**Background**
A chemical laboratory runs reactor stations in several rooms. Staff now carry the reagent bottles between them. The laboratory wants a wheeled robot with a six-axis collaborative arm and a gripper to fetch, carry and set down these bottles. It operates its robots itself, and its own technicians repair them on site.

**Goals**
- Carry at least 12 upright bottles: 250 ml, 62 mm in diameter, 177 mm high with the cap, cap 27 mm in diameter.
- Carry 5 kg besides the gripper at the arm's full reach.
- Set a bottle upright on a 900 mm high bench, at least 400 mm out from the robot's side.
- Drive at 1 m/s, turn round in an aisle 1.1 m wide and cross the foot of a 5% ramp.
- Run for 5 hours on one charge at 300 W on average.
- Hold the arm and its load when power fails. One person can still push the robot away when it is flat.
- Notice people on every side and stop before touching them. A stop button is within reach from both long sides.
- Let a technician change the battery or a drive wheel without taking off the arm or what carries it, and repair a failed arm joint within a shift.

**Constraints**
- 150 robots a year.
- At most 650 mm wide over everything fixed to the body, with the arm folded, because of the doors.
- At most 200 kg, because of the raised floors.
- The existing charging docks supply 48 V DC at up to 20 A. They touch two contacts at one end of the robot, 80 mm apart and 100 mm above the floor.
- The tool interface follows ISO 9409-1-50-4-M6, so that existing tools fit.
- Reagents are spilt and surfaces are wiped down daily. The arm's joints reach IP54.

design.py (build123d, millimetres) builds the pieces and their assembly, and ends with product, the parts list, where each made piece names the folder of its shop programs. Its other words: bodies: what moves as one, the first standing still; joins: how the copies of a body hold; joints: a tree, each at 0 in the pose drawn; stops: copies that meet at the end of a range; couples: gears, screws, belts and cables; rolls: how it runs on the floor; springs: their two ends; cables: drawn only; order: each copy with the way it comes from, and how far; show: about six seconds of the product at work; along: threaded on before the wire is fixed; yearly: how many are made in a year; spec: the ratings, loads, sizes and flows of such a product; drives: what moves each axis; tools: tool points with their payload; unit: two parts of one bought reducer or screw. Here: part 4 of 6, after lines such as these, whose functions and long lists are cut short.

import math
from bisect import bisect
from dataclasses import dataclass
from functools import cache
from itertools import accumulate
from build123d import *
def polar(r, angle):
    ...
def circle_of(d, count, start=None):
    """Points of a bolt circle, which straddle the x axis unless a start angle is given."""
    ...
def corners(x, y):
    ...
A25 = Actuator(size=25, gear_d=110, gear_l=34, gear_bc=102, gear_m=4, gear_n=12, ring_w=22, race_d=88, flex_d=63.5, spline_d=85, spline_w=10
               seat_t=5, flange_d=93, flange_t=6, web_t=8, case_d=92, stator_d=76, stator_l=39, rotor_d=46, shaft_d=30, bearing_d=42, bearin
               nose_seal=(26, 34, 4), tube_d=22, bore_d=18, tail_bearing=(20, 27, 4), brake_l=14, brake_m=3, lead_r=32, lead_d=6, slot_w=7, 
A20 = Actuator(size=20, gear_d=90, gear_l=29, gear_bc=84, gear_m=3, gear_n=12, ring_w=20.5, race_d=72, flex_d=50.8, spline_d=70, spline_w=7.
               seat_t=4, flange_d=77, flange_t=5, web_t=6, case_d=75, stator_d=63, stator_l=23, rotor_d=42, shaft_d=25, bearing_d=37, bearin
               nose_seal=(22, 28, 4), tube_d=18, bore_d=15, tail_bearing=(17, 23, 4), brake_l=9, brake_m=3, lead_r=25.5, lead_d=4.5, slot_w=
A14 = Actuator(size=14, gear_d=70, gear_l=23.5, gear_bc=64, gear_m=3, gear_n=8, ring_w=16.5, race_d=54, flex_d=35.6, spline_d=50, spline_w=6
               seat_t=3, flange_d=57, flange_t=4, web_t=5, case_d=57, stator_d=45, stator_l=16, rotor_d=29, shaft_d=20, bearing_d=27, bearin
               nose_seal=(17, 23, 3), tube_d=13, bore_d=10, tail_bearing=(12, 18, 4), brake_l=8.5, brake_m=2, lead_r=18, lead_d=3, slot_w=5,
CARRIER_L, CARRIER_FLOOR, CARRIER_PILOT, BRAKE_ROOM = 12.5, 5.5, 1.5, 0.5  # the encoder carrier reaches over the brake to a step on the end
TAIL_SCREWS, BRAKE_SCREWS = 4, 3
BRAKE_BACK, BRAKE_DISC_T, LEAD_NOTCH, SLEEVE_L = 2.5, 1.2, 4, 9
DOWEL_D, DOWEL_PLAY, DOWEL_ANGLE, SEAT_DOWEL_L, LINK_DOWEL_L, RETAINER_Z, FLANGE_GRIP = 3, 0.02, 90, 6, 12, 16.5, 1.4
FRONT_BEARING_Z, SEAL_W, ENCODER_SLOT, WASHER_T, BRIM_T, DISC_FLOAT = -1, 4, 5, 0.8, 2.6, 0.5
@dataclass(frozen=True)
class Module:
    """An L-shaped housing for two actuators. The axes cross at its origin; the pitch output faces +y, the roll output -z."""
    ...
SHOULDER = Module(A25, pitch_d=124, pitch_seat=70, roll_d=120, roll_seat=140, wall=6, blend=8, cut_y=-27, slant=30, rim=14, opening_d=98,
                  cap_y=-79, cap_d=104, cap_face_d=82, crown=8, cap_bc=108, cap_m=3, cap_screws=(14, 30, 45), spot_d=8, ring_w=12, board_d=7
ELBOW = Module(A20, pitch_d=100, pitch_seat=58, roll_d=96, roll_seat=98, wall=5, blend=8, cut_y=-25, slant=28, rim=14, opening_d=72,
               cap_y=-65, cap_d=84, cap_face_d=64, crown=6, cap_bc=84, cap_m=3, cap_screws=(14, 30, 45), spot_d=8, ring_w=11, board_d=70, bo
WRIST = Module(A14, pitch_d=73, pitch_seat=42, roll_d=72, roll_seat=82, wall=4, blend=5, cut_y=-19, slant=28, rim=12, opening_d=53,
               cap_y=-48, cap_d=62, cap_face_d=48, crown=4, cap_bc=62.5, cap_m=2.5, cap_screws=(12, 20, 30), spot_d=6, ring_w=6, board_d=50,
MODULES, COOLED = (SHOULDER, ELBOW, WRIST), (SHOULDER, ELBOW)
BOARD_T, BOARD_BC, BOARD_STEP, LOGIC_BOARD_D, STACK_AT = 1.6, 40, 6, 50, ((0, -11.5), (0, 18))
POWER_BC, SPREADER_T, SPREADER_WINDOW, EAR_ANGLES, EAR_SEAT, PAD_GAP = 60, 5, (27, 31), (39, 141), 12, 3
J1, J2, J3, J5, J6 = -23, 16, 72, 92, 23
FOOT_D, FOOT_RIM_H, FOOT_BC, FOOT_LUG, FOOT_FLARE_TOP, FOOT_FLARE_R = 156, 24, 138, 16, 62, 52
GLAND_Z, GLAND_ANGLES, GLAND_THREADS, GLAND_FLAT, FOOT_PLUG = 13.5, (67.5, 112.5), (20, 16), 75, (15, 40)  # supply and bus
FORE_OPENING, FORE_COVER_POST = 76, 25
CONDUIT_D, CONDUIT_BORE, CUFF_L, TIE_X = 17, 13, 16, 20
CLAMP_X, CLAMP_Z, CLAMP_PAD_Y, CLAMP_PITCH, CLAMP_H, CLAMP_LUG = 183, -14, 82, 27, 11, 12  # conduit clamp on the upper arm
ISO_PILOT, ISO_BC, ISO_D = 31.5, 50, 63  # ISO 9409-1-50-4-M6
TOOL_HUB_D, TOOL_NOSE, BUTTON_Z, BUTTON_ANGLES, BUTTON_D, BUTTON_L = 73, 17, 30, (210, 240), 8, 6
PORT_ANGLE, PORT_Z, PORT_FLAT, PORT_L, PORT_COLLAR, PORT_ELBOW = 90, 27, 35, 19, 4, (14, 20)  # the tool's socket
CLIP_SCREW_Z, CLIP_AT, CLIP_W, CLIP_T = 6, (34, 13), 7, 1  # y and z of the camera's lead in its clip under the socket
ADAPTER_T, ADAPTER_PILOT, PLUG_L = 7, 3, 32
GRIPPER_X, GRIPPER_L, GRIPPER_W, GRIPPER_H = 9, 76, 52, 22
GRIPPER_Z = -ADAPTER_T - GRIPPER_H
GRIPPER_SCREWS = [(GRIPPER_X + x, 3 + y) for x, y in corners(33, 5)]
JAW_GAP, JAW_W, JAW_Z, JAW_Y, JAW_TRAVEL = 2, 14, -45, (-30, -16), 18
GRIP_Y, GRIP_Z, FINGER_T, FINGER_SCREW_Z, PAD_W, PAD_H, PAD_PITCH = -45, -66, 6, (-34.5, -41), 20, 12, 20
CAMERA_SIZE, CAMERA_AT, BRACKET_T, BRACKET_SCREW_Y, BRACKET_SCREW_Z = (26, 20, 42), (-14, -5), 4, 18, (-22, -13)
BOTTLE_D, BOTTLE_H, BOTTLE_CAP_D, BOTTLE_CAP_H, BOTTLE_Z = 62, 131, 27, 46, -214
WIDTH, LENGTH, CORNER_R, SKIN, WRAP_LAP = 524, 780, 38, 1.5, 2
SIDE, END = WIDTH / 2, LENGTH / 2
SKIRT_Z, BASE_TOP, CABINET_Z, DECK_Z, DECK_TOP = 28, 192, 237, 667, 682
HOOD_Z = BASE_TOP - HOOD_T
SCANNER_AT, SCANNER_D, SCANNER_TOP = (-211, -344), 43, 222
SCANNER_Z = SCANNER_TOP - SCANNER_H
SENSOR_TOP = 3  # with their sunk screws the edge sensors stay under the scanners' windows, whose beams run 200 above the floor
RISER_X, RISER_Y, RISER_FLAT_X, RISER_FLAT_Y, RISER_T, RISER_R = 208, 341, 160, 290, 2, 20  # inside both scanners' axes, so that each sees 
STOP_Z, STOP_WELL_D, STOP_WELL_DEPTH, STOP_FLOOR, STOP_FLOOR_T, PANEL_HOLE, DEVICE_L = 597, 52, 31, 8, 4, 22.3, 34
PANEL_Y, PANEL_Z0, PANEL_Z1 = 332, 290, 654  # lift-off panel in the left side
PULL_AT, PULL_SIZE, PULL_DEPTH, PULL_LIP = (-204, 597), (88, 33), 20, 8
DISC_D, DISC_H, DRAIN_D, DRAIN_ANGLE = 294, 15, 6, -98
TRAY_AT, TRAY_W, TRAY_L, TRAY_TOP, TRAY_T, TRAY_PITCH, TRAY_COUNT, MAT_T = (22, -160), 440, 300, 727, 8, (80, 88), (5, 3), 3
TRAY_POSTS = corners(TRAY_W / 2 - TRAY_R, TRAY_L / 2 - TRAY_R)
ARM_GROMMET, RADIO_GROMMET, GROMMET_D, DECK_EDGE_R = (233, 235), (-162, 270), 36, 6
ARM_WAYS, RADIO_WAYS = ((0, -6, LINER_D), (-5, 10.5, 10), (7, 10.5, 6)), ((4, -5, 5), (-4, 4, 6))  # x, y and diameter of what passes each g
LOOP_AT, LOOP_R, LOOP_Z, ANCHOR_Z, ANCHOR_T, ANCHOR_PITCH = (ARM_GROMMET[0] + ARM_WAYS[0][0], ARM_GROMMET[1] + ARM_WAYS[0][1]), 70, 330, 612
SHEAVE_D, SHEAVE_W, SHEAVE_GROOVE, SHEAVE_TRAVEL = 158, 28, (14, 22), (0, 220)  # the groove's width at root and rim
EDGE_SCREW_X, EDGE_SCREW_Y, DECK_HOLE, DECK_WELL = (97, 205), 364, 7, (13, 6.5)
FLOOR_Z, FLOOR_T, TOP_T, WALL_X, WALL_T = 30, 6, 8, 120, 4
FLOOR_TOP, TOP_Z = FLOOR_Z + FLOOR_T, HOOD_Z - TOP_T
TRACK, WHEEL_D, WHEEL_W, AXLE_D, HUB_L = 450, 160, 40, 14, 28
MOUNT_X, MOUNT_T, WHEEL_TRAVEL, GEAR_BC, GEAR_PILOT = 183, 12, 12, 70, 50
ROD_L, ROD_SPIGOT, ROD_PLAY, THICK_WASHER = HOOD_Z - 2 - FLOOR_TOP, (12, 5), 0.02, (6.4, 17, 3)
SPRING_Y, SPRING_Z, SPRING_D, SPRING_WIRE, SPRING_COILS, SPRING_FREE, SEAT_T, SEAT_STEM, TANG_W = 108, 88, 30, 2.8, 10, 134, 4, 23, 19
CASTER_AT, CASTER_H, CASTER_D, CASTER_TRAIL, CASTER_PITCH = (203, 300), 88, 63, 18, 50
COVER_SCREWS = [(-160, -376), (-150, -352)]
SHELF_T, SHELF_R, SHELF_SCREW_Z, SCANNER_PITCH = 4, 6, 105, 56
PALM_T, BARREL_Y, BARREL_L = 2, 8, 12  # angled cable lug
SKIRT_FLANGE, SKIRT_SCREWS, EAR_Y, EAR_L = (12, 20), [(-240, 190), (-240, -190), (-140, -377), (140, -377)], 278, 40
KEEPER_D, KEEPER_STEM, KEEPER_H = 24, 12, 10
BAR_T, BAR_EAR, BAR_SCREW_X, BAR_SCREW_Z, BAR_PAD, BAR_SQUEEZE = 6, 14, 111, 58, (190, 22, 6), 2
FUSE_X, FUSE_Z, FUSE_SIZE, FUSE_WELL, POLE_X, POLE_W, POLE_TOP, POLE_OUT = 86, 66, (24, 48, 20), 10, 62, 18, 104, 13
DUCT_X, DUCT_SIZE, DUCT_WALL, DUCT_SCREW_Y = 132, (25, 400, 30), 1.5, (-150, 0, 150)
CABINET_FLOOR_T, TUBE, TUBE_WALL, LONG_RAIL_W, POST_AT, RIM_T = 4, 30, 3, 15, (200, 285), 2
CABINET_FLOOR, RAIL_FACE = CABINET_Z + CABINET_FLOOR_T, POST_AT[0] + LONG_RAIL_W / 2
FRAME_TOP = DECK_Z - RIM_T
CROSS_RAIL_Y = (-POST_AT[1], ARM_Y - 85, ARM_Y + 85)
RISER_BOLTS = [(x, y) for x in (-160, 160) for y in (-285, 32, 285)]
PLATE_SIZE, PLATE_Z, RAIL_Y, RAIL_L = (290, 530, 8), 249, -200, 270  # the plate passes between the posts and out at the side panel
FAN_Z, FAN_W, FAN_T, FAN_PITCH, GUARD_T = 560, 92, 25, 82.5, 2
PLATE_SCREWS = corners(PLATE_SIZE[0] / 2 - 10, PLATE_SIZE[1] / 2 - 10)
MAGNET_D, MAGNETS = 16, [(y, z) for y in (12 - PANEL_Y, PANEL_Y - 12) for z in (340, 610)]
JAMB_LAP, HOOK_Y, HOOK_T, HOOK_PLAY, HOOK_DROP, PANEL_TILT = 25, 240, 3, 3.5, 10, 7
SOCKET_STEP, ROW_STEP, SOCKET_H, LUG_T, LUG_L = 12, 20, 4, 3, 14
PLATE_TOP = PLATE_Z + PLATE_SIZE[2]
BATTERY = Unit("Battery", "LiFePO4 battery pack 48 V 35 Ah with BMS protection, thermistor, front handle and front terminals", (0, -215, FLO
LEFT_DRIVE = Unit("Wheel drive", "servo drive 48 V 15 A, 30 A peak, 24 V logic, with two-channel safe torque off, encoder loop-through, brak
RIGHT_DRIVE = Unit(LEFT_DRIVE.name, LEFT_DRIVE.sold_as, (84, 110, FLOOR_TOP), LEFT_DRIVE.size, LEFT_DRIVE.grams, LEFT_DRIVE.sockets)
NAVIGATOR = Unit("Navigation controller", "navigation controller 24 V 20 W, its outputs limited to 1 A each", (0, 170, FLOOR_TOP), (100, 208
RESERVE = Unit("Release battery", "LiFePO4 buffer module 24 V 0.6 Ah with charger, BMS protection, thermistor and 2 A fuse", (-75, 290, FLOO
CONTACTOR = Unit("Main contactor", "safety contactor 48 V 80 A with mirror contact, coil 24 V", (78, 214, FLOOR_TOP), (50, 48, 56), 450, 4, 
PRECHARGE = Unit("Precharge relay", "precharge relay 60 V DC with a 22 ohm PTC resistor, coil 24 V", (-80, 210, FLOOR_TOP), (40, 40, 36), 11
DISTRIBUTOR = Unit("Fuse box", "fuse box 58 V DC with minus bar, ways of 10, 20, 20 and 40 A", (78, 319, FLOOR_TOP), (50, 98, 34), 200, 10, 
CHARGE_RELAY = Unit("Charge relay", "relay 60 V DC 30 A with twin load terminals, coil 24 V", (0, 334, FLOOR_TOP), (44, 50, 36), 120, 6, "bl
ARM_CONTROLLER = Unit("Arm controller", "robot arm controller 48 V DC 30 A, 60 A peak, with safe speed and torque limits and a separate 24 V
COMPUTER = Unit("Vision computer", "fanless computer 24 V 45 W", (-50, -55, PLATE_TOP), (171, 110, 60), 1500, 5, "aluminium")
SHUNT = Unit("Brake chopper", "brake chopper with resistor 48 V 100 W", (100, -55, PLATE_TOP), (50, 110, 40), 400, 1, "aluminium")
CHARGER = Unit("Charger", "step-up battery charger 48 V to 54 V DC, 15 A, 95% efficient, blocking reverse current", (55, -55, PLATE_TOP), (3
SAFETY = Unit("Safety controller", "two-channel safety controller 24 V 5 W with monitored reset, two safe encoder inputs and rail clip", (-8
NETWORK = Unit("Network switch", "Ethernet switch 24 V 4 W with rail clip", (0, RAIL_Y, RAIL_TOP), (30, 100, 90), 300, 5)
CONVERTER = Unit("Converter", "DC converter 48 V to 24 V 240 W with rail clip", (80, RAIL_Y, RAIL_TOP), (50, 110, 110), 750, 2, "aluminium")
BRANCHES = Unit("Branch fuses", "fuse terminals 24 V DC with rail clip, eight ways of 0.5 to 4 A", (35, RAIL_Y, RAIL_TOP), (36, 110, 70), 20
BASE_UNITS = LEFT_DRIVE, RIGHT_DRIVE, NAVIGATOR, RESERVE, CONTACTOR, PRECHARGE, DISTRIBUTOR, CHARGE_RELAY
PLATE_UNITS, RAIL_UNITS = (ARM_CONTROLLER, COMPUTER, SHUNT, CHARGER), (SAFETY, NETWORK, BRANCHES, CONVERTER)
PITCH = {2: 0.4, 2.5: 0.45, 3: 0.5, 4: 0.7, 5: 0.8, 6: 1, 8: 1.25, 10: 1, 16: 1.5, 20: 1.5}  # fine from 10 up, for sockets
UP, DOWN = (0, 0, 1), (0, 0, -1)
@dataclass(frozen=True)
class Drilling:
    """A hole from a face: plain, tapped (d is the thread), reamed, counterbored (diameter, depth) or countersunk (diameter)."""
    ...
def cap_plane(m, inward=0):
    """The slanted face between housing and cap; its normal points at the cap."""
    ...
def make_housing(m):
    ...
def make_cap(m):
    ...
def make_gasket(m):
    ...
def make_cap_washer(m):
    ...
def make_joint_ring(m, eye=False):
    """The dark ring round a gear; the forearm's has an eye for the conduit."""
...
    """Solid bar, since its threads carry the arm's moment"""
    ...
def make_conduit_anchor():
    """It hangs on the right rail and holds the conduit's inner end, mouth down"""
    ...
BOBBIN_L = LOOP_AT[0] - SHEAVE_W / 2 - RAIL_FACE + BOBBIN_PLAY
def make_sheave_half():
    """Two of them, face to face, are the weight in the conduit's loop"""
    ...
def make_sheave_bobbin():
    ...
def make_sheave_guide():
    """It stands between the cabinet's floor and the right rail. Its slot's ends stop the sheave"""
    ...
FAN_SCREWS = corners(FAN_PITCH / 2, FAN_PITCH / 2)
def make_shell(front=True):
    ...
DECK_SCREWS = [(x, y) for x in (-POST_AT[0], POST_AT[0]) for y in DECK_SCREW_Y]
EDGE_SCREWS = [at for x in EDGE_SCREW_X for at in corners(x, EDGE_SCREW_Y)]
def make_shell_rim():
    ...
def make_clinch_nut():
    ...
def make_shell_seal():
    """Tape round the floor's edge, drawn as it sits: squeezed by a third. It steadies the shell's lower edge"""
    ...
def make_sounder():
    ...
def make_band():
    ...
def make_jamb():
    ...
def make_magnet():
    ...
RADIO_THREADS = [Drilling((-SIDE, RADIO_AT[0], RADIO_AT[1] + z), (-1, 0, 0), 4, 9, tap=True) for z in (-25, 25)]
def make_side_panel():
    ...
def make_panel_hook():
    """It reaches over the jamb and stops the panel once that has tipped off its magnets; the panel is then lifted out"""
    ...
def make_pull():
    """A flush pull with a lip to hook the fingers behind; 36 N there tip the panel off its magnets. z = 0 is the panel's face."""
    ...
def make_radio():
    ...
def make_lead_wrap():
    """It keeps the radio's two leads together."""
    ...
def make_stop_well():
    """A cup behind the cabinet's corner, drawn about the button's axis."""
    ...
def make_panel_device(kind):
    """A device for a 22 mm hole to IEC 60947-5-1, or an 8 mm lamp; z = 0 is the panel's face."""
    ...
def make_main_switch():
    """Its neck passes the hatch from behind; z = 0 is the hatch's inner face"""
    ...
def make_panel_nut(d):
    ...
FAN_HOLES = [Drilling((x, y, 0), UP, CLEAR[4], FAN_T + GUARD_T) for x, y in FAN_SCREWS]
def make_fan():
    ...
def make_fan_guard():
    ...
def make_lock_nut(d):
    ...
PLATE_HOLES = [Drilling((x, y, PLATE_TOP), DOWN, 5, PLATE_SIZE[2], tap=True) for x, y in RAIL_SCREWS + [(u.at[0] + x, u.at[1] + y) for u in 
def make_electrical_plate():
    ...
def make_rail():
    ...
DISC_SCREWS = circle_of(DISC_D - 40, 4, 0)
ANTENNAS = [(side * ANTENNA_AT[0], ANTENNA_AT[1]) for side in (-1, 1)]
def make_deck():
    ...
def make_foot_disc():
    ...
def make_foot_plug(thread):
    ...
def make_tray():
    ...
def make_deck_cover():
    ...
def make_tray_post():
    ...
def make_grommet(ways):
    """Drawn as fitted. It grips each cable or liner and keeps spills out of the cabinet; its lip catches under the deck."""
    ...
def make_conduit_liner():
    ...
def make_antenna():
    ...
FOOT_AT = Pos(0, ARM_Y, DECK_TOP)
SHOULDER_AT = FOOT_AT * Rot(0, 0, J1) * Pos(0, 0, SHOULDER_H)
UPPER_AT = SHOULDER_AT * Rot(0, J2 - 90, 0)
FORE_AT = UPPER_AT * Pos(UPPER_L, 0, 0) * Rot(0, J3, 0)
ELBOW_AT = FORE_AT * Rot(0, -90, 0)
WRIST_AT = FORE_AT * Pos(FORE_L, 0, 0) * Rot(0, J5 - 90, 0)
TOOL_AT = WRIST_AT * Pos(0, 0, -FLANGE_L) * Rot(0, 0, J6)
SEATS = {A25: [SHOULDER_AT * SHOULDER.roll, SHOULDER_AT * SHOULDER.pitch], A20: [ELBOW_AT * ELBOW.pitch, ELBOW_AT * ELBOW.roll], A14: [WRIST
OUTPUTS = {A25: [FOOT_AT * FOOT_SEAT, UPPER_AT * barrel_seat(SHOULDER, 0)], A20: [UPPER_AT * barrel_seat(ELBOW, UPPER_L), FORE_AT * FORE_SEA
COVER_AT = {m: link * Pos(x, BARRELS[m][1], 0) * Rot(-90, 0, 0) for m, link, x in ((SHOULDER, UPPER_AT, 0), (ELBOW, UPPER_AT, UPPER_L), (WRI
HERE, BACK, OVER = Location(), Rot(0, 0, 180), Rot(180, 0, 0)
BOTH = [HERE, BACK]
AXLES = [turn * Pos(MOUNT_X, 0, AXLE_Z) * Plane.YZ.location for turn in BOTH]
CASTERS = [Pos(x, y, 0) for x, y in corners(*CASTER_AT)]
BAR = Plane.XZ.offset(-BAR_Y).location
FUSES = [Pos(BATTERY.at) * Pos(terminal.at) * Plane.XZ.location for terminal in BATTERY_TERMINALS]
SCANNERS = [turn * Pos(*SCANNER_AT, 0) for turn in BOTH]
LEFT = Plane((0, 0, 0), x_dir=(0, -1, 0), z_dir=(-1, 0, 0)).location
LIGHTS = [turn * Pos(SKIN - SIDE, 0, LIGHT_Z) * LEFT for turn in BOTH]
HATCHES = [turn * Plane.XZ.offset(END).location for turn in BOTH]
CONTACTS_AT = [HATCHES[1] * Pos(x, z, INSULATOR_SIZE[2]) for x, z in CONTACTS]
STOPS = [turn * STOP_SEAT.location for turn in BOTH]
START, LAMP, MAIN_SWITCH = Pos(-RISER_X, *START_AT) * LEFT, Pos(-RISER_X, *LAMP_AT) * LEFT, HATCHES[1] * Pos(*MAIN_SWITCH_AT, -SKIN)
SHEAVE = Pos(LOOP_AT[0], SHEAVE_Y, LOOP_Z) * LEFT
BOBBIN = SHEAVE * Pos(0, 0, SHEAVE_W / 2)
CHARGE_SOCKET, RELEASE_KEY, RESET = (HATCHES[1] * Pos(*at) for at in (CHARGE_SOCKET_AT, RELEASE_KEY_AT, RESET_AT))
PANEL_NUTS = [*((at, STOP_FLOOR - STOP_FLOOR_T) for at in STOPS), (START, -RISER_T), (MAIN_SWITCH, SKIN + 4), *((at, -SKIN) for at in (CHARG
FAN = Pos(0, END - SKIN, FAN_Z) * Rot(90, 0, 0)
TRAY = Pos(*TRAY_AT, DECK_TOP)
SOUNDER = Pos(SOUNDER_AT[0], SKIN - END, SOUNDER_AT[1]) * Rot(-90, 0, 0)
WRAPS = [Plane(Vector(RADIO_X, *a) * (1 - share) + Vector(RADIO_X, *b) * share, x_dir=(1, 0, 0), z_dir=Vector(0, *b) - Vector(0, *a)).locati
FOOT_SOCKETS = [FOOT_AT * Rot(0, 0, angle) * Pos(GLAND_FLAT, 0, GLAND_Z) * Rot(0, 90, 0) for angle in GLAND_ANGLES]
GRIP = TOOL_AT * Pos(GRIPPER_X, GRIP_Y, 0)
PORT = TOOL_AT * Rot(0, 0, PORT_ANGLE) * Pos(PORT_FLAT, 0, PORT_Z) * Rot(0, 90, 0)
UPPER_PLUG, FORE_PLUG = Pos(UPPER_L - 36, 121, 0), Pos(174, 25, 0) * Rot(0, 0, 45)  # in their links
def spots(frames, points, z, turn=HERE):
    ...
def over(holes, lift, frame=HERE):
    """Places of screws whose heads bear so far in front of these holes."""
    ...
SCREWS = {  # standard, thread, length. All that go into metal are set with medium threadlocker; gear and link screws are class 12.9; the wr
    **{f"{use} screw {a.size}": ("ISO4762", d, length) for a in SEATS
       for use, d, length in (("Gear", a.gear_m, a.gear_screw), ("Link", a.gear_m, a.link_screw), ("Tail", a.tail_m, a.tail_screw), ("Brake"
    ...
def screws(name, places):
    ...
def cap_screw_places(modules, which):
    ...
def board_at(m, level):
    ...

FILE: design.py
def spreader_at(m):
    return board_at(m, 0) * Pos(0, 0, -PAD_GAP)


if __name__ == "__main__":
    assembly = Compound(children=[
        HERE * make_chassis_floor(),  # Chassis floor-1
        HERE * make_chassis_top(),  # Chassis top-1
        *[at * make_chassis_wall() for at in BOTH],  # Chassis wall
        *[at * make_end_frame() for at in BOTH],  # End frame
        *[at * Plane.YZ.location * make_caster_bridge() for at in CASTERS],  # Caster bridge
        *[at * make_caster_plate() for at in CASTERS],  # Caster plate
        *[at * make_caster_fork() for at in CASTERS],  # Caster fork
        *[at * Pos(0, CASTER_TRAIL, CASTER_D / 2) * Rot(0, 90, 0) * make_caster_wheel() for at in CASTERS],  # Caster wheel
        *screws("Caster screw", spots(CASTERS, CASTER_SCREWS, CASTER_H - 3, OVER)),  # Caster screw
        *[at * make_guide_rod() for at in spots([HERE], RODS, FLOOR_TOP)],  # Guide rod
        *[at * make_washer(*THICK_WASHER) for at in [*spots([HERE], RODS, FLOOR_Z, OVER), BOBBIN * Pos(0, 0, BOBBIN_L)]],  # Thick washer
        *screws("Rod screw", spots([HERE], RODS, FLOOR_Z - THICK_WASHER[2], OVER)),  # Rod screw
        *[at * make_guide_block() for at in spots(AXLES, GUIDES, 0)],  # Guide block
        *[at * make_wheel_carrier() for at in AXLES],  # Wheel carrier
        *screws("Guide screw", spots(AXLES, GUIDE_SCREWS, MOUNT_T)),  # Guide screw
        *[at * make_gearmotor() for at in AXLES],  # Gearmotor
        *[at * make_gearmotor_shaft() for at in AXLES],  # Gearmotor shaft
        *screws("Gearmotor screw", spots(AXLES, circle_of(GEAR_BC, 4), MOUNT_T)),  # Gearmotor screw
        *[at * make_wheel() for at in AXLES],  # Drive wheel
        *[at * Pos(0, 0, HUB_Z + HUB_L) * make_ring(5.3, 22, 0, 2) for at in AXLES],  # Axle washer
        *screws("Axle screw", spots(AXLES, [(0, 0)], HUB_Z + HUB_L + 2)),  # Axle screw
        *[at * make_spring_seat() for at in spots([HERE], SPRINGS, TOP_Z, OVER)],  # Spring seat
        *screws("Seat screw", spots([HERE], SPRINGS, HOOD_Z)),  # Seat screw
        *[at * make_wheel_spring() for at in spots([HERE], SPRINGS, SPRING_Z)],  # Wheel spring
        *[at * Pos(0, SCANNER_AT[1], 0) * Plane.XZ.location * make_scanner_bracket() for at in BOTH],  # Scanner bracket
        *screws("Shelf screw", [at for turn in BOTH for at in over(WALL_HOLES, SHELF_T, turn)]),  # Shelf screw
        *[at * make_scanner() for at in SCANNERS],  # Laser scanner
        *screws("Scanner screw", spots(SCANNERS, SCANNER_SCREWS, SCANNER_Z - SHELF_T, OVER)),  # Scanner screw
        Pos(BATTERY.at) * make_battery(),  # Battery-1
        FUSES[0] * make_terminal_fuse(),  # Main fuse-1
        FUSES[1] * make_terminal_fuse(),  # Charge fuse-1
        *screws("Fuse screw", spots(FUSES, [(0, 0)], FUSE_SIZE[2] - FUSE_WELL)),  # Fuse screw
        Pos(DUCT_X, 0, BASE_TOP) * make_duct(),  # Cable duct-1
        *screws("Duct screw", spots([HERE], DUCT_SCREWS, BASE_TOP + DUCT_WALL)),  # Duct screw
        *[Pos(u.at) * make_unit(LEFT_DRIVE) for u in (RIGHT_DRIVE, LEFT_DRIVE)],  # Wheel drive
        Pos(NAVIGATOR.at) * make_unit(NAVIGATOR),  # Navigation controller-1
        Pos(RESERVE.at) * make_unit(RESERVE),  # Release battery-1
        Pos(CONTACTOR.at) * make_unit(CONTACTOR),  # Main contactor-1
        Pos(PRECHARGE.at) * make_unit(PRECHARGE),  # Precharge relay-1
        Pos(DISTRIBUTOR.at) * make_unit(DISTRIBUTOR),  # Fuse box-1
        Pos(CHARGE_RELAY.at) * make_unit(CHARGE_RELAY),  # Charge relay-1
        *screws("Unit screw", over(UNIT_HOLES, LUG_T) + over(PLATE_HOLES[:2], 1)),  # Unit screw
        *screws("Controller screw", over(PLATE_HOLES[2:], LUG_T)),  # Controller screw
        *[at * make_battery_keeper() for at in spots([HERE], KEEPERS, FLOOR_TOP)],  # Battery keeper
        *screws("Keeper screw", over(KEEPER_HOLES, KEEPER_H)),  # Keeper screw
        *[Pos(x, y, FLOOR_TOP) * turn * make_battery_rail() for (x, y), turn in zip(GUIDE_RAILS, BOTH)],  # Battery rail
        *screws("Rail screw", spots([HERE], GUIDE_RAIL_SCREWS, FLOOR_Z, OVER)),  # Rail screw
        BAR * make_battery_bar(),  # Battery bar-1
        BAR * Pos(0, (BAR_LOW + BAR_TOP) / 2, -BAR_PAD[2]) * make_battery_pad(),  # Battery pad-1
        *screws("Bar screw", spots([BAR], BAR_SCREWS, BAR_T)),  # Bar screw
        *[at * make_skirt() for at in BOTH],  # Skirt
        *[at * make_skirt_flange() for at in BOTH],  # Skirt flange
        *[at * make_skirt_screw() for at in spots(BOTH, SKIRT_SCREWS, FLOOR_Z, OVER)],  # Skirt screw
        HERE * make_hood_top(),  # Hood top-1
        HERE * make_base_plate(),  # Base rating plate-1
        *[at * make_scanner_cover() for at in BOTH],  # Scanner cover
        *screws("Scanner cover screw", spots(BOTH, COVER_SCREWS, BASE_TOP)),  # Scanner cover screw
        *[at * make_light_mask() for at in LIGHTS],  # Light mask
        *[at * make_diffuser() for at in LIGHTS],  # Diffuser
        *[at * make_light_bar() for at in LIGHTS],  # Light bar
        *[at * make_edge_sensor() for at in SENSORS],  # Edge sensor
        *screws("Sensor screw", spots([HERE], SENSOR_SCREWS, BASE_TOP + SENSOR_TOP)),  # Sensor screw
        HERE * make_hatch(),  # Front hatch-1
        BACK * make_hatch(rear=True),  # Rear hatch-1
        *screws("Hatch screw", spots(HATCHES, HATCH_SCREWS, 0)),  # Hatch screw
        HATCHES[1] * make_insulator(),  # Insulator-1
        *screws("Insulator screw", spots(HATCHES[1:], INSULATOR_SCREWS, -SKIN, OVER)),  # Insulator screw
        *[at * make_charging_contact() for at in CONTACTS_AT],  # Charging contact
        *screws("Contact screw", [at for frame in CONTACTS_AT for at in over(CONTACT_HOLES, 0, frame)]),  # Contact screw
        *[at * make_cable_lug() for at in CONTACTS_AT],  # Cable lug
        *screws("Terminal screw", spots(CONTACTS_AT, [(0, 0)], -PALM_T, OVER)),  # Terminal screw
        MAIN_SWITCH * make_main_switch(),  # Main switch-1
        CHARGE_SOCKET * make_panel_device("socket"),  # Charge socket-1
        RELEASE_KEY * make_panel_device("key"),  # Release switch-1
        RESET * make_panel_device("reset"),  # Reset button-1
        HERE * make_riser(left=True),  # Front riser-1
        BACK * make_riser(),  # Rear riser-1
        START * make_panel_device("start"),  # Start button-1
        LAMP * make_panel_device("lamp"),  # Pilot lamp-1
        LAMP * Pos(0, 0, -RISER_T) * make_panel_nut(8),  # Lamp nut-1
        *[at * make_riser_spacer() for at in spots([HERE], RISER_BOLTS, BASE_TOP)],  # Riser spacer
        *screws("Riser bolt", spots([HERE], RISER_BOLTS, CABINET_FLOOR)),  # Riser bolt
        HERE * make_cabinet_floor(),  # Cabinet floor-1
        *[at * make_frame_tube(POST_L) for at in spots([HERE], corners(*POST_AT), CABINET_FLOOR + POST_L / 2)],  # Post
        *[Pos(x, 0, FRAME_TOP - TUBE / 2) * Rot(90, 0, 0) * make_long_rail() for x in (-POST_AT[0], POST_AT[0])],  # Long rail
        *[Pos(0, y, FRAME_TOP - TUBE / 2) * Plane.YZ.location * make_frame_tube(CROSS_RAIL_L) for y in CROSS_RAIL_Y],  # Cross rail
        HERE * make_conduit_anchor(),  # Conduit anchor-1
        *screws("Anchor screw", spots([Plane.YZ.location], ANCHOR_SCREWS, RAIL_FACE + ANCHOR_T)),  # Anchor screw
        HERE * make_sheave_guide(),  # Sheave guide-1
        *[SHEAVE * turn * make_sheave_half() for turn in (HERE, OVER)],  # Sheave half
        BOBBIN * make_sheave_bobbin(),  # Sheave bobbin-1
        *screws("Sheave bolt", spots([SHEAVE], [(0, 0)], -SHEAVE_W / 2, OVER)),  # Sheave bolt
        BOBBIN * Pos(0, 0, BOBBIN_L + THICK_WASHER[2]) * make_lock_nut(6),  # Sheave nut-1
        HERE * make_shell_seal(),  # Shell seal-1
        *[at * make_ring(4.3, 10, CABINET_FLOOR, PLATE_Z) for at in spots([HERE], PLATE_SCREWS, 0)],  # Plate spacer
        HERE * make_electrical_plate(),  # Electrical plate-1
        *screws("Plate screw", spots([HERE], PLATE_SCREWS, PLATE_TOP)),  # Plate screw
        Pos(ARM_CONTROLLER.at) * make_unit(ARM_CONTROLLER),  # Arm controller-1
        Pos(COMPUTER.at) * make_unit(COMPUTER),  # Vision computer-1
        Pos(SHUNT.at) * make_unit(SHUNT),  # Brake chopper-1
        Pos(CHARGER.at) * make_unit(CHARGER),  # Charger-1
        Pos(0, RAIL_Y, PLATE_TOP) * make_rail(),  # Mounting rail-1
        Pos(SAFETY.at) * make_unit(SAFETY),  # Safety controller-1
        Pos(NETWORK.at) * make_unit(NETWORK),  # Network switch-1
        Pos(CONVERTER.at) * make_unit(CONVERTER),  # Converter-1
        Pos(BRANCHES.at) * make_unit(BRANCHES),  # Branch fuses-1
        HERE * make_shell(),  # Front shell-1
        BACK * make_shell(front=False),  # Rear shell-1
        HERE * make_shell_rim(),  # Shell rim-1
        *[at * make_clinch_nut() for at in spots([HERE], EDGE_SCREWS, FRAME_TOP, OVER)],  # Clinch nut
        SOUNDER * make_sounder(),  # Sounder-1
        HERE * make_jamb(),  # Jamb-1
        *[at * make_band() for at in BOTH],  # Rubber band
        *[Pos(SKIN - SIDE, y, z) * Plane.YZ.location * make_magnet() for y, z in MAGNETS],  # Magnet catch
        HERE * make_side_panel(),  # Side panel-1
        *[Pos(SKIN - SIDE, y + HOOK_T / 2, PANEL_Z0 + JAMB_LAP) * Plane.XZ.location * make_panel_hook() for y in (-HOOK_Y, HOOK_Y)],  # Panel hook
        Pos(-SIDE, *PULL_AT) * LEFT * make_pull(),  # Flush pull-1
        HERE * make_radio(),  # Radio-1
        *screws("Radio screw", over(RADIO_THREADS, SKIN)),  # Radio screw
        *[at * make_lead_wrap() for at in WRAPS],  # Lead wrap
        *[at * make_stop_well() for at in STOPS],  # Stop well
        *[at * Pos(0, 0, STOP_FLOOR) * make_panel_device("stop") for at in STOPS],  # Stop button
        *[at * Pos(0, 0, z) * make_panel_nut(22) for at, z in PANEL_NUTS],  # Panel nut
        FAN * make_fan(),  # Fan-1
        FAN * make_fan_guard(),  # Finger guard-1
        *screws("Fan screw", over(FAN_HOLES, SKIN, FAN)),  # Fan screw
        *[at * make_lock_nut(4) for at in spots([FAN], FAN_SCREWS, FAN_T + GUARD_T)],  # Lock nut
        HERE * make_deck(),  # Deck-1
        *screws("Deck screw", spots([HERE], DECK_SCREWS + EDGE_SCREWS, DECK_TOP - DECK_WELL[1])),  # Deck screw
        Pos(*ARM_GROMMET, DECK_TOP) * make_grommet(ARM_WAYS),  # Arm grommet-1
        Pos(*LOOP_AT, DECK_TOP + 4) * make_conduit_liner(),  # Conduit liner-1
        Pos(*RADIO_GROMMET, DECK_TOP) * make_grommet(RADIO_WAYS),  # Radio grommet-1
        *[at * make_antenna() for at in spots([HERE], ANTENNAS, DECK_TOP)],  # Antenna
        TRAY * make_deck_cover(),  # Deck cover-1
        *[at * make_tray_post() for at in spots([TRAY], TRAY_POSTS, MAT_T)],  # Tray post
        Pos(*TRAY_AT, TRAY_TOP - TRAY_T) * make_tray(),  # Bottle tray-1
        *screws("Tray screw", spots([TRAY], TRAY_POSTS, TRAY_TOP - DECK_TOP)),  # Tray screw
        FOOT_AT * make_foot_disc(),  # Foot disc-1
        *screws("Disc screw", spots([FOOT_AT], DISC_SCREWS, DISC_H)),  # Disc screw
        FOOT_AT * make_foot(),  # Foot-1
        *[at * make_pin(6, 16) for at in spots([FOOT_AT], circle_of(FOOT_BC, 2, 0), -10)],  # Foot dowel
        *screws("Foot bolt", spots([FOOT_AT], circle_of(FOOT_BC, 4), DECK_Z - DECK_TOP, OVER)),  # Foot bolt
        FOOT_SOCKETS[0] * make_foot_plug(GLAND_THREADS[0]),  # Foot plug-1
        FOOT_SOCKETS[1] * make_foot_plug(GLAND_THREADS[1]),  # Bus plug-1
        SHOULDER_AT * Pos(0, 0, 1 - SHOULDER.roll_seat) * Rot(0, 0, -90) * make_arm_plate(),  # Arm rating plate-1
        SHOULDER_AT * make_housing(SHOULDER),  # Shoulder housing-1
        SHOULDER_AT * cap_plane(SHOULDER).location * make_gasket(SHOULDER),  # Shoulder gasket-1
        SHOULDER_AT * make_cap(SHOULDER),  # Shoulder cap-1
        COVER_AT[SHOULDER] * make_link_cover(SHOULDER),  # Shoulder cover-1
        *[at * make_motor_housing(A25) for at in SEATS[A25]],  # Motor housing 25
        *[at * make_shaft_seal(A25) for at in SEATS[A25]],  # Shaft seal 25
        *[at * Pos(0, 0, z) * make_bearing_ring(*A25.bearing, outer=True) for at in SEATS[A25] for z in (FRONT_BEARING_Z, A25.rear_bearing_z)],  # Bearing outer 25
        *[at * Pos(0, 0, z) * make_bearing_ring(*A25.bearing, outer=False) for at in SEATS[A25] for z in (FRONT_BEARING_Z, A25.rear_bearing_z)],  # Bearing inner 25
        *[at * make_wave_washer(A25) for at in SEATS[A25]],  # Wave washer 25
        *[at * make_stator(A25) for at in SEATS[A25]],  # Stator 25
        *[at * make_rotor(A25) for at in SEATS[A25]],  # Rotor 25
        *[at * make_rotor_shaft(A25) for at in SEATS[A25]],  # Rotor shaft 25
        *[at * make_end_shield(A25) for at in SEATS[A25]],  # End shield 25
        SEATS[A25][0] * make_brake(A25),  # Light brake 25-1
        SEATS[A25][0] * make_brake_disc(A25),  # Light brake disc 25-1
        SEATS[A25][1] * make_brake(A25),  # Brake 25-1
        SEATS[A25][1] * make_brake_disc(A25),  # Brake disc 25-1
        *screws("Brake screw 25", spots(SEATS[A25], A25.brake_points, A25.brake_end, OVER)),  # Brake screw 25
        *[at * make_motor_encoder_ring(A25) for at in SEATS[A25]],  # Motor encoder ring 25
        *[at * make_output_encoder_ring(A25) for at in OUTPUTS[A25]],  # Output encoder ring 25
        *[at * make_encoder_board(A25) for at in SEATS[A25]],  # Encoder head 25
        *[at * make_encoder_carrier(A25) for at in SEATS[A25]],  # Encoder carrier 25
        *[at * Pos(0, 0, A25.tail_end + 1) * make_bearing_ring(*A25.tail_bearing, outer=True) for at in SEATS[A25]],  # Tube bearing outer 25
        *[at * Pos(0, 0, A25.tail_end + 1) * make_bearing_ring(*A25.tail_bearing, outer=False) for at in OUTPUTS[A25]],  # Tube bearing inner 25
        *[at * make_flexspline(A25) for at in SEATS[A25]],  # Flexspline 25
        *[at * make_roller_outer_ring(A25) for at in SEATS[A25]],  # Cross roller outer 25

        *[at * make_roller_inner_ring(A25) for at in OUTPUTS[A25]],  # Cross roller inner 25
        *[at * make_circular_spline(A25) for at in OUTPUTS[A25]],  # Circular spline 25
        *[at * make_wave_generator(A25) for at in SEATS[A25]],  # Wave generator 25
        *[at * make_output_flange(A25) for at in OUTPUTS[A25]],  # Output flange 25
        *[at * make_output_tube(A25) for at in OUTPUTS[A25]],  # Output tube 25
        *[at * make_nose_seal(A25) for at in OUTPUTS[A25]],  # Nose seal 25
        OUTPUTS[A25][0] * make_harness_grommet(A25, "J1"),  # J1 grommet-1
        OUTPUTS[A25][1] * make_harness_grommet(A25, "J2"),  # J2 grommet-1
        *[at * make_lead_sleeve(A25.slot_w, SLEEVE_L) for at in spots(SEATS[A25], [(A25.tail_bc / 2, 0)], A25.brake_back)],  # Lead sleeve 25
        *screws("Tail screw 25", spots(SEATS[A25], circle_of(A25.tail_bc, TAIL_SCREWS), A25.tail_end, OVER)),  # Tail screw 25
        *screws("Gear screw 25", spots(SEATS[A25], circle_of(A25.gear_bc, A25.gear_n), A25.ring_top)),  # Gear screw 25
        *screws("Link screw 25", spots(OUTPUTS[A25], A25.link_points, A25.web_top)),  # Link screw 25
        ELBOW_AT * make_housing(ELBOW),  # Elbow housing-1
        ELBOW_AT * cap_plane(ELBOW).location * make_gasket(ELBOW),  # Elbow gasket-1
        ELBOW_AT * make_cap(ELBOW),  # Elbow cap-1
        COVER_AT[ELBOW] * make_link_cover(ELBOW),  # Elbow cover-1
        *[at * make_motor_housing(A20) for at in SEATS[A20]],  # Motor housing 20
        *[at * make_shaft_seal(A20) for at in SEATS[A20]],  # Shaft seal 20
        *[at * Pos(0, 0, z) * make_bearing_ring(*A20.bearing, outer=True) for at in SEATS[A20] for z in (FRONT_BEARING_Z, A20.rear_bearing_z)],  # Bearing outer 20
        *[at * Pos(0, 0, z) * make_bearing_ring(*A20.bearing, outer=False) for at in SEATS[A20] for z in (FRONT_BEARING_Z, A20.rear_bearing_z)],  # Bearing inner 20
        *[at * make_wave_washer(A20) for at in SEATS[A20]],  # Wave washer 20
        *[at * make_stator(A20) for at in SEATS[A20]],  # Stator 20
        *[at * make_rotor(A20) for at in SEATS[A20]],  # Rotor 20
        *[at * make_rotor_shaft(A20) for at in SEATS[A20]],  # Rotor shaft 20
        *[at * make_end_shield(A20) for at in SEATS[A20]],  # End shield 20
        *[at * make_brake(A20) for at in SEATS[A20]],  # Brake 20
        *[at * make_brake_disc(A20) for at in SEATS[A20]],  # Brake disc 20
        *screws("Brake screw 20", spots(SEATS[A20], A20.brake_points, A20.brake_end, OVER)),  # Brake screw 20
        *[at * make_motor_encoder_ring(A20) for at in SEATS[A20]],  # Motor encoder ring 20
        *[at * make_output_encoder_ring(A20) for at in OUTPUTS[A20]],  # Output encoder ring 20
        *[at * make_encoder_board(A20) for at in SEATS[A20]],  # Encoder head 20
        *[at * make_encoder_carrier(A20) for at in SEATS[A20]],  # Encoder carrier 20
        *[at * Pos(0, 0, A20.tail_end + 1) * make_bearing_ring(*A20.tail_bearing, outer=True) for at in SEATS[A20]],  # Tube bearing outer 20
        *[at * Pos(0, 0, A20.tail_end + 1) * make_bearing_ring(*A20.tail_bearing, outer=False) for at in OUTPUTS[A20]],  # Tube bearing inner 20
        *[at * make_flexspline(A20) for at in SEATS[A20]],  # Flexspline 20
        *[at * make_roller_outer_ring(A20) for at in SEATS[A20]],  # Cross roller outer 20
        *[at * make_roller_inner_ring(A20) for at in OUTPUTS[A20]],  # Cross roller inner 20
        *[at * make_circular_spline(A20) for at in OUTPUTS[A20]],  # Circular spline 20
        *[at * make_wave_generator(A20) for at in SEATS[A20]],  # Wave generator 20
        *[at * make_output_flange(A20) for at in OUTPUTS[A20]],  # Output flange 20
        *[at * make_output_tube(A20) for at in OUTPUTS[A20]],  # Output tube 20
        *[at * make_nose_seal(A20) for at in OUTPUTS[A20]],  # Nose seal 20
        OUTPUTS[A20][0] * make_harness_grommet(A20, "J3"),  # J3 grommet-1
        OUTPUTS[A20][1] * make_harness_grommet(A20, "J4"),  # J4 grommet-1
        *[at * make_lead_sleeve(A20.slot_w, SLEEVE_L) for at in spots(SEATS[A20], [(A20.tail_bc / 2, 0)], A20.brake_back)],  # Lead sleeve 20
        *screws("Tail screw 20", spots(SEATS[A20], circle_of(A20.tail_bc, TAIL_SCREWS), A20.tail_end, OVER)),  # Tail screw 20
        *screws("Gear screw 20", spots(SEATS[A20], circle_of(A20.gear_bc, A20.gear_n), A20.ring_top)),  # Gear screw 20
        *screws("Link screw 20", spots(OUTPUTS[A20], A20.link_points, A20.web_top)),  # Link screw 20
        WRIST_AT * make_housing(WRIST),  # Wrist housing-1
        WRIST_AT * cap_plane(WRIST).location * make_gasket(WRIST),  # Wrist gasket-1
        WRIST_AT * make_cap(WRIST),  # Wrist cap-1
        COVER_AT[WRIST] * make_link_cover(WRIST),  # Wrist cover-1
        *[at * make_motor_housing(A14) for at in SEATS[A14]],  # Motor housing 14
        *[at * make_shaft_seal(A14) for at in SEATS[A14]],  # Shaft seal 14
        *[at * Pos(0, 0, z) * make_bearing_ring(*A14.bearing, outer=True) for at in SEATS[A14] for z in (FRONT_BEARING_Z, A14.rear_bearing_z)],  # Bearing outer 14
        *[at * Pos(0, 0, z) * make_bearing_ring(*A14.bearing, outer=False) for at in SEATS[A14] for z in (FRONT_BEARING_Z, A14.rear_bearing_z)],  # Bearing inner 14
        *[at * make_wave_washer(A14) for at in SEATS[A14]],  # Wave washer 14
        *[at * make_stator(A14) for at in SEATS[A14]],  # Stator 14
        *[at * make_rotor(A14) for at in SEATS[A14]],  # Rotor 14
        *[at * make_rotor_shaft(A14) for at in SEATS[A14]],  # Rotor shaft 14
        *[at * make_end_shield(A14) for at in SEATS[A14]],  # End shield 14
        *[at * make_brake(A14) for at in SEATS[A14]],  # Brake 14
        *[at * make_brake_disc(A14) for at in SEATS[A14]],  # Brake disc 14
        *screws("Brake screw 14", spots(SEATS[A14], A14.brake_points, A14.brake_end, OVER)),  # Brake screw 14
        *[at * make_motor_encoder_ring(A14) for at in SEATS[A14]],  # Motor encoder ring 14
        *[at * make_output_encoder_ring(A14) for at in OUTPUTS[A14]],  # Output encoder ring 14
        *[at * make_encoder_board(A14) for at in SEATS[A14]],  # Encoder head 14
        *[at * make_encoder_carrier(A14) for at in SEATS[A14]],  # Encoder carrier 14
        *[at * Pos(0, 0, A14.tail_end + 1) * make_bearing_ring(*A14.tail_bearing, outer=True) for at in SEATS[A14]],  # Tube bearing outer 14
        *[at * Pos(0, 0, A14.tail_end + 1) * make_bearing_ring(*A14.tail_bearing, outer=False) for at in OUTPUTS[A14]],  # Tube bearing inner 14
        *[at * make_flexspline(A14) for at in SEATS[A14]],  # Flexspline 14
        *[at * make_roller_outer_ring(A14) for at in SEATS[A14]],  # Cross roller outer 14
        *[at * make_roller_inner_ring(A14) for at in OUTPUTS[A14]],  # Cross roller inner 14
        *[at * make_circular_spline(A14) for at in OUTPUTS[A14]],  # Circular spline 14
        *[at * make_wave_generator(A14) for at in SEATS[A14]],  # Wave generator 14
        *[at * make_output_flange(A14) for at in OUTPUTS[A14]],  # Output flange 14
        *[at * make_output_tube(A14) for at in OUTPUTS[A14]],  # Output tube 14
        *[at * make_nose_seal(A14) for at in OUTPUTS[A14]],  # Nose seal 14
        OUTPUTS[A14][0] * make_harness_grommet(A14, "J5"),  # J5 grommet-1
        OUTPUTS[A14][1] * make_harness_grommet(A14, "J6"),  # J6 grommet-1
        *[at * make_lead_sleeve(A14.slot_w, SLEEVE_L) for at in spots(SEATS[A14], [(A14.tail_bc / 2, 0)], A14.brake_back)],  # Lead sleeve 14
        *screws("Tail screw 14", spots(SEATS[A14], circle_of(A14.tail_bc, TAIL_SCREWS), A14.tail_end, OVER)),  # Tail screw 14
        *screws("Gear screw 14", spots(SEATS[A14], circle_of(A14.gear_bc, A14.gear_n), A14.ring_top)),  # Gear screw 14
        *screws("Link screw 14", spots(OUTPUTS[A14], A14.link_points, A14.web_top)),  # Link screw 14
        *screws("Encoder screw", [at for a in SEATS for at in spots(SEATS[a], encoder_screw_points(a), a.tail_end + CARRIER_FLOOR + BOARD_T)]),  # Encoder screw
        *[at * make_lead_sleeve(ENCODER_SLOT, CARRIER_FLOOR) for a in SEATS for at in spots(SEATS[a], [(-a.lead_r, 0)], a.tail_end)],  # Encoder sleeve
        *screws("Retaining screw", [at for a in SEATS for at in spots(SEATS[a], circle_of(a.gear_bc, 2, 0), RETAINER_Z)]),  # Retaining screw
        *screws("Flange screw", [at for a in SEATS for at in spots(OUTPUTS[a], circle_of(a.spline_bc, 2, 0), a.gear_top + FLANGE_GRIP)]),  # Flange screw
        *[at * make_pin(DOWEL_D, SEAT_DOWEL_L, 0.3) for a in SEATS for at in spots(SEATS[a], [polar(a.gear_bc / 2, DOWEL_ANGLE)], -SEAT_DOWEL_L / 2)],  # Seat dowel
        *[at * make_pin(DOWEL_D, LINK_DOWEL_L, 0.3) for a in SEATS for at in spots(OUTPUTS[a], [polar(a.spline_bc / 2, DOWEL_ANGLE)], a.gear_top + (a.flange_t - LINK_DOWEL_L) / 2)],  # Link dowel
        spreader_at(SHOULDER) * make_heat_spreader(SHOULDER),  # Shoulder heat spreader-1
        spreader_at(ELBOW) * make_heat_spreader(ELBOW),  # Elbow heat spreader-1
        *screws("Spreader screw", [at for m in COOLED for at in spots([spreader_at(m)], m.ear_points, -SPREADER_T, OVER)]),  # Spreader screw
        *[spreader_at(m) * at * make_gap_pad() for m in COOLED for at in GAP_PADS],  # Gap pad
        *[board_at(m, 0) * make_board(m.board_d) for m in COOLED],  # Power board
        board_at(WRIST, 0) * make_board(WRIST.board_d),  # Wrist power board-1
        *[board_at(m, 1) * make_board(LOGIC_BOARD_D) for m in MODULES],  # Control board
        *[board_at(m, 2) * make_board(LOGIC_BOARD_D) for m in MODULES],  # Bus board
        *[at * make_ring(3, STANDOFF_D, 0, SPREADER_T + PAD_GAP, 0.05) for at in spots(map(spreader_at, COOLED), POWER_POINTS, -SPREADER_T)],  # Board pillar
        *[at * make_board_spacer(WRIST.board_gap) for at in spots([board_at(WRIST, 0)], BOARD_POINTS, BOARD_T + WRIST.board_gap, OVER)],  # Wrist board pillar
        *[at * make_board_spacer(BOARD_STEP) for at in spots([board_at(m, level) for m in MODULES for level in (1, 2)], BOARD_POINTS, BOARD_T + BOARD_STEP, OVER)],  # Board spacer
        *screws("Board screw", spots([board_at(m, 2) for m in MODULES], BOARD_POINTS, 0, OVER) + spots([board_at(m, 0) for m in COOLED], POWER_POINTS, BOARD_T)),  # Board screw
        *[at * make_inline_plug() for at in (UPPER_AT * UPPER_PLUG, FORE_AT * FORE_PLUG)],  # Harness plug
        *screws("Cap short screw", cap_screw_places(MODULES[:2], 0)),  # Cap short screw
        *screws("Cap middle screw", cap_screw_places(MODULES[:2], 1)),  # Cap middle screw
        *screws("Cap long screw", cap_screw_places(MODULES[:2], 2)),  # Cap long screw
        *screws("Wrist cap short screw", cap_screw_places([WRIST], 0)),  # Wrist cap short screw
        *screws("Wrist cap middle screw", cap_screw_places([WRIST], 1)),  # Wrist cap middle screw
        *screws("Wrist cap long screw", cap_screw_places([WRIST], 2)),  # Wrist cap long screw
        *[at * make_cap_washer(SHOULDER) for m in MODULES[:2] for which in range(3) for at in cap_screw_places([m], which)],  # Cap washer
        *[at * make_cap_washer(WRIST) for which in range(3) for at in cap_screw_places([WRIST], which)],  # Wrist cap washer
        *[at * make_joint_ring(SHOULDER) for at in SEATS[A25]],  # Shoulder ring
        SEATS[A20][0] * make_joint_ring(ELBOW),  # Elbow ring-1
        SEATS[A20][1] * make_joint_ring(ELBOW, eye=True),  # Forearm ring-1
        SEATS[A14][0] * make_joint_ring(WRIST),  # Wrist ring-1
        UPPER_AT * make_upper_arm(),  # Upper arm-1
        FORE_AT * make_forearm(),  # Forearm-1
        *screws("Cover screw", [at for m in MODULES for at in spots([COVER_AT[m]], cover_screw_points(m), 2)]),  # Cover screw
        FORE_AT * make_forearm_cover(),  # Forearm cover-1
        FORE_AT * make_forearm_seal(),  # Forearm seal-1
        *screws("Forearm cover screw", spots(OUTPUTS[A20][1:], circle_of(A20.spline_bc, 2, 0), A20.web_top + FORE_COVER_POST)),  # Forearm cover screw
        UPPER_AT * CLAMP_SEAT * make_conduit_clamp(),  # Conduit clamp-1
        *screws("Clamp screw", [UPPER_AT * at * Pos(0, 0, CLAMP_LUG) for at in CLAMP_SCREWS]),  # Clamp screw
        UPPER_AT * CLAMP_SEAT * Pos(TIE_X, 0, CLAMP_H) * Rot(0, -90, 0) * make_conduit_tie(),  # Conduit tie-1
        FORE_AT * make_conduit_strap(),  # Conduit strap-1
        FORE_AT * make_conduit_end(),  # Conduit end-1
        TOOL_AT * make_tool_flange(),  # Tool flange-1
        TOOL_AT * make_lead_clip(),  # Lead clip-1
        *screws("Clip screw", over([CLIP_THREAD], 2 * CLIP_T, TOOL_AT)),  # Clip screw
        *[TOOL_AT * Rot(0, 0, angle) * Pos(TOOL_HUB_D / 2 - BUTTON_L, 0, BUTTON_Z) * Rot(0, 90, 0) * make_pin(BUTTON_D - 0.1, BUTTON_L + 1) for angle in BUTTON_ANGLES],  # Teach button
        PORT * make_tool_socket(),  # Tool socket-1
        PORT * Pos(0, 0, PORT_COLLAR) * make_tool_plug(),  # Tool plug-1
        TOOL_AT * Pos(ISO_BC / 2, 0, -5) * make_pin(6, 12),  # Tool dowel-1
        TOOL_AT * make_adapter(),  # Adapter-1
        *screws("Adapter screw", spots([TOOL_AT], circle_of(ISO_BC, 4), -ADAPTER_T, OVER)),  # Adapter screw
        TOOL_AT * make_gripper_body(),  # Gripper body-1
        TOOL_AT * make_gripper_pinion(),  # Gripper pinion-1
        *screws("Gripper screw", spots([TOOL_AT], GRIPPER_SCREWS, GRIPPER_Z + 3, OVER)),  # Gripper screw
        TOOL_AT * make_jaw(1),  # Right jaw-1
        TOOL_AT * make_jaw(-1),  # Left jaw-1
        *[TOOL_AT * Plane.YZ.offset(GRIPPER_X + x).location * make_finger() for x in (JAW_GAP + JAW_W, -JAW_GAP - JAW_W - FINGER_T)],  # Finger
        *screws("Finger screw", over(jaw_holes(1) + jaw_holes(-1), FINGER_T, TOOL_AT)),  # Finger screw
        *[GRIP * turn * Pos(0, 0, GRIP_Z + (side * PAD_PITCH - PAD_H) / 2) * make_finger_pad() for turn in BOTH for side in (-1, 1)],  # Finger pad
        TOOL_AT * make_camera_bracket(),  # Camera bracket-1
        *screws("Bracket screw", over(GRIPPER_THREADS, BRACKET_T, TOOL_AT)),  # Bracket screw
        TOOL_AT * make_camera(),  # Camera-1
        *screws("Camera screw", over(CAMERA_THREADS, BRACKET_T, TOOL_AT)),  # Camera screw
        TOOL_AT * Pos(CAMERA_BACK) * LEFT * make_camera_plug(),  # Camera plug-1
        GRIP * Pos(0, 0, BOTTLE_Z) * make_bottle(),  # Bottle-1
        GRIP * Pos(0, 0, BOTTLE_Z) * make_bottle_cap(),  # Bottle cap-1
    ])


# ---------------------------------------------------------------- the product
def copies(name, count, batch=1):
    """The names of one batch of copies: the first count of them, the second, and so on."""
    return [f"{name}-{k + 1}" for k in range(count * (batch - 1), count * batch)]


def point(frame, *at):
    return [round(v, 3) for v in (frame * Pos(*at)).position] if at else point(frame, 0, 0, 0)


def way(frame, *along):
    return [round(v, 6) for v in ((frame * Pos(*(along or UP))).position - frame.position).normalized()]


def put(what, side=None, travel=60, **how):
    return {"put": [what] if isinstance(what, str) else what, **({"from": list(side), "travel": travel} if side else {}), **how}


def group(name, steps, side, travel):
    """Steps that are done aside, and the step that brings the result in."""
    return [{"group": name, "steps": steps}, put("@" + name, side, travel)]


@dataclass(frozen=True)
class ArmAxis:
    name: str
    module: Module
    copy: int
    on: str
    moves: str
    range: tuple
    rated: float
    peak: float

    a = property(lambda j: j.module.drive)
    seat = property(lambda j: SEATS[j.a][j.copy - 1])
    out = property(lambda j: way(j.seat))
    back = property(lambda j: way(j.seat, *DOWN))
    housing = property(lambda j: j.moves if j.copy == 1 else j.on)
    link = property(lambda j: j.on if j.copy == 1 else j.moves)
    axis = property(lambda j: j.back if j.on == "base" else j.out)
    grommet = property(lambda j: f"{j.name} grommet-1")

    @property
    def brake(self):
        """The brake and its disc. J1 bears no weight, and has the same body with lighter springs."""
        if self.module is SHOULDER:
            return [f"{'Light brake' if self.on == 'base' else 'Brake'} {part}{self.a.size}-1" for part in ("", "disc ")]
        return [self.one("Brake"), self.one("Brake disc")]

    def one(self, piece):
        return f"{piece} {self.a.size}-{self.copy}"

    def some(self, piece, count):
        return copies(f"{piece} {self.a.size}", count, self.copy)

    def common(self, piece, count=1):
        """Its copies of a piece that all sizes share."""
        return copies(piece, count, AXES.index(self) + 1)


# Ranges and speeds are the arm's own. On this base the controller keeps the links off deck and cabinet, and lets J1 and J4 wind the conduit half a turn each way
# Rated torque: no more than the motor's times 101 at 78%, nor than the gear's permitted average. With the gripper and 5 kg between its pads at full reach, J2 holds 112, J3 54 and J5 13.2 N m.
# The brakes, times 101, hold 151, 101 and 30 N m there and slip under the gears' permitted peaks. J1's slips at 81 N m, within the 90 that the two braked wheels hold about the upright.
# On this base the arm controller's safety limits are 80 N m at J1, 150 N m on the floor and 1 m/s at the tool (60 degrees a second at full reach).
AXES = [ArmAxis("J1", SHOULDER, 1, "base", "shoulder", (-360 - J1, 360 - J1), 130, 200), ArmAxis("J2", SHOULDER, 2, "shoulder", "upper arm", (-135 - J2, 135 - J2), 130, 200),
        ArmAxis("J3", ELBOW, 1, "upper arm", "elbow", (-150 - J3, 150 - J3), 62, 105), ArmAxis("J4", ELBOW, 2, "elbow", "forearm", (-360, 360), 62, 105),
        ArmAxis("J5", WRIST, 1, "forearm", "wrist", (-150 - J5, 150 - J5), 14, 36), ArmAxis("J6", WRIST, 2, "wrist", "tool", (-360 + J6, 360 + J6), 14, 36)]
GEAR_RATIO = 101  # 100:1 gears with the flexspline held
TITLES = {SHOULDER: "Shoulder", ELBOW: "Elbow", WRIST: "Wrist"}
GEAR_PARTS = ("Flexspline", "Cross roller outer", "Cross roller inner", "Circular spline", "Wave generator")
SIDES = ((1, "right", 1), (2, "left", -1))
WHITE, DARK = "#e6e7ea paint", "#2b2e38 paint"


def made(material, finish, *names, **more):
    return {name: {"folder": name.lower().replace(" ", "_"), "material": material, "finish": finish, **more} for name in names}


def bought(name, sold_as, finish, grams=None, threads=(), **more):
    tapped = [h if isinstance(h, dict) else {"male": False, "d": h.d, "pitch": PITCH[h.d], "from": h.at, "to": [p + h.depth * v for p, v in zip(h.at, h.along)]} for h in threads]
    return {name: {"bought": sold_as, "finish": finish, **({"grams": grams} if grams else {}), **({"threads": tapped} if tapped else {}), **more}}


def stud(d, pitch, length, male=True):
    return [{"male": male, "d": d, "pitch": pitch, "from": [0, 0, 0], "to": [0, 0, -length]}]


def board_spacer(name, length, grams):
    return bought(name, f"brass hexagon spacer M3, male and female, {length} long", "brass", grams, [*stud(3, PITCH[3], SPACER_STUD), Drilling((0, 0, length), DOWN, 3, SPACER_THREAD, tap=True)])


def brake_name(a, torque):
    return f"spring-applied hollow-shaft disc brake {a.stator_d} x {a.brake_l + BRAKE_BACK:g}, 24 V {torque} N m"


def actuator_pieces(a, watts, torques, bearing, tail_bearing, brake, grams):
    """torques: the gear's permitted average and peak. grams: stator, rotor, brake and its disc, then the five parts of the gear."""
    n, pieces = a.size, {}
    motor = f"frameless torque motor {a.stator_d} x {a.stator_l}, 48 V {watts} W, 3000 rpm"
    gear = f"strain wave reducer size {n}, 100:1, closed hat type with sealed crossed roller bearing and dowel hole, {torques[0]} N m average, {torques[1]} peak"
    holding, encoder = brake_name(a, brake), f"dual magnetic absolute encoder 3.3 V, single-ended BiSS, 19 bit, bore {a.tube_d}"
    names = ("Stator", "Rotor", "Brake", "Brake disc", *GEAR_PARTS)
    for name, sold_as, finish, mass in zip(names, [motor] * 2 + [holding] * 2 + [gear] * 5, ["copper", "blackened steel", "blackened steel"] + ["steel"] * 6, grams):
        pieces |= bought(f"{name} {n}", sold_as, finish, mass, {"Cross roller inner": roller_ring_holes(a), "Circular spline": spline_threads(a)}.get(name, ()))
    for ring in ("outer", "inner"):
        pieces |= bought(f"Bearing {ring} {n}", bearing, "steel", material="bearing steel 100Cr6")
        pieces |= bought(f"Tube bearing {ring} {n}", "ball bearing {} ZZ, {} x {} x {}".format(tail_bearing, *a.tail_bearing), "steel", material="bearing steel 100Cr6")
    return (pieces | made("aluminium 6061-T6", "aluminium", *(f"{name} {n}" for name in ("Motor housing", "End shield", "Encoder carrier", "Output flange", "Output tube")))
            | made("alloy steel 42CrMo4", "steel", f"Rotor shaft {n}")
            | bought(f"Wave washer {n}", f"wave washer for a {a.bearing_d} mm bearing, free height 2", "blackened steel", 1, material="spring steel")
            | bought(f"Shaft seal {n}", f"shaft seal {a.shaft_d} x {a.seal_d} x {SEAL_W}", "black rubber", 2, material="rubber NBR")
            | bought(f"Nose seal {n}", "shaft seal {} x {} x {}".format(*a.nose_seal), "black rubber", 2, material="rubber NBR")
            | bought(f"Lead sleeve {n}", f"slit insulating sleeve {a.slot_w - 0.8:g} x {a.slot_w - 0.1:g} x {SLEEVE_L}", "white plastic", 0.1, material="silicone")
            | bought(f"Encoder head {n}", encoder, "green plastic", 10) | bought(f"Motor encoder ring {n}", f"magnetic pole ring {a.shaft_d - 3} x {a.shaft_d + 6}", "blackened steel", 8)
            | bought(f"Output encoder ring {n}", f"magnetic pole ring {a.tail_bearing[0]} x {a.tube_d + 6}", "blackened steel", 3))


GEARMOTOR = "servo gearmotor 48 V 400 W with brake and safety encoder, planetary 20:1"
CASTER = "swivel castor 63 mm, polyurethane, 80 kg"
GRIPPER = "electric parallel gripper 24 V 20 W, braked servo with rack and pinion, stroke 40, 60 N a jaw"
PIECES = (
    made("mild steel S235", "dark grey paint", "Chassis floor", "Chassis top", "Chassis wall", "End frame", "Caster bridge")
    | made("mild steel S235", WHITE, "Cabinet floor", "Riser spacer", "Post", "Long rail", "Cross rail", "Sheave guide") | made("mild steel S235", "zinc steel", "Wheel carrier", "Battery bar", "Sheave half")
    | made("steel DC01", WHITE, "Skirt", "Skirt flange", "Hood top", "Front hatch", "Rear hatch", "Front riser", "Rear riser", "Front shell", "Rear shell", "Shell rim", "Jamb", "Side panel", "Panel hook")
    | made("steel DC01", "black paint", "Light mask") | made("aluminium 6061-T6", "aluminium", "Electrical plate", "Battery keeper", "Shoulder heat spreader", "Elbow heat spreader")
    | made("aluminium 6061-T6", "aluminium", "Battery rail", "Spring seat", "Deck", "Finger") | made("aluminium 6061-T6", "#1c1d21 paint", "Adapter", "Camera bracket") | made("aluminium 6061-T6", WHITE, "Foot", "Tool flange")
    | made("aluminium 5052-H32", "aluminium", "Scanner bracket") | made("aluminium 5052-H32", "#1c1d21 paint", "Base rating plate", "Arm rating plate")
    | made("aluminium A356", WHITE, "Shoulder housing", "Elbow housing", "Wrist housing", "Upper arm", "Forearm")  # solution-treated and aged to T6 between casting and machining
    | made("PA12", DARK, *(f"{title} {what}" for title in TITLES.values() for what in ("cap", "cover")), "Forearm cover")
    | made("PA12", "black plastic", "Shoulder ring", "Elbow ring", "Forearm ring", "Conduit clamp", "Conduit end", "Conduit anchor") | made("PA12", WHITE, "Wrist ring", "Scanner cover", "Stop well")
    | made("rubber EPDM", "black rubber", "Rubber band") | made("foam", "black rubber", "Battery pad", *(f"{title} gasket" for title in TITLES.values())) | made("silicone", "white plastic", "Finger pad")
    | made("spring steel", "steel", "Wheel spring") | made("copper", "copper", "Charging contact")
    | made("acetal (POM)", "black plastic", "Insulator", "Conduit liner", "Sheave bobbin") | made("acetal (POM)", "#46484c plastic", "Foot disc") | made("PP", "#b4b6ba plastic", "Deck cover")
    | made("PP", "white plastic", "Bottle tray", "Tray post") | made("acrylic", "#b6f5a0 plastic", "Diffuser")
    | made("FR4", "green plastic", "Power board", "Wrist power board", "Control board", "Bus board")
    | actuator_pieces(A25, 550, (140, 204), "ball bearing 6806, 30 x 42 x 7", 6704, 1.5, (740, 200, 340, 50, 110, 480, 370, 170, 150))
    | bought("Light brake 25", brake_name(A25, 0.8), "blackened steel", 340) | bought("Light brake disc 25", brake_name(A25, 0.8), "steel", 50)
    | actuator_pieces(A20, 250, (64, 107), "BEARING 6805", 6703, 1, (280, 110, 160, 20, 70, 300, 240, 95, 70))
    | actuator_pieces(A14, 80, (14, 36), "ball bearing 6704, 20 x 27 x 4", 6701, 0.3, (100, 25, 70, 12, 40, 155, 130, 40, 25))
    | {name: {"bought": f"{standard} M{d}x{length}"} for name, (standard, d, length) in SCREWS.items()}
    | {u.name: {"bought": u.sold_as, "finish": u.finish, "grams": u.grams} for u in BASE_UNITS + PLATE_UNITS + RAIL_UNITS}
    | bought(BATTERY.name, BATTERY.sold_as, BATTERY.finish, BATTERY.grams, BATTERY_TERMINALS)
    | bought("Caster plate", CASTER, "zinc steel", 130) | bought("Caster fork", CASTER, "zinc steel", 230) | bought("Caster wheel", CASTER, "dark grey plastic", 140)
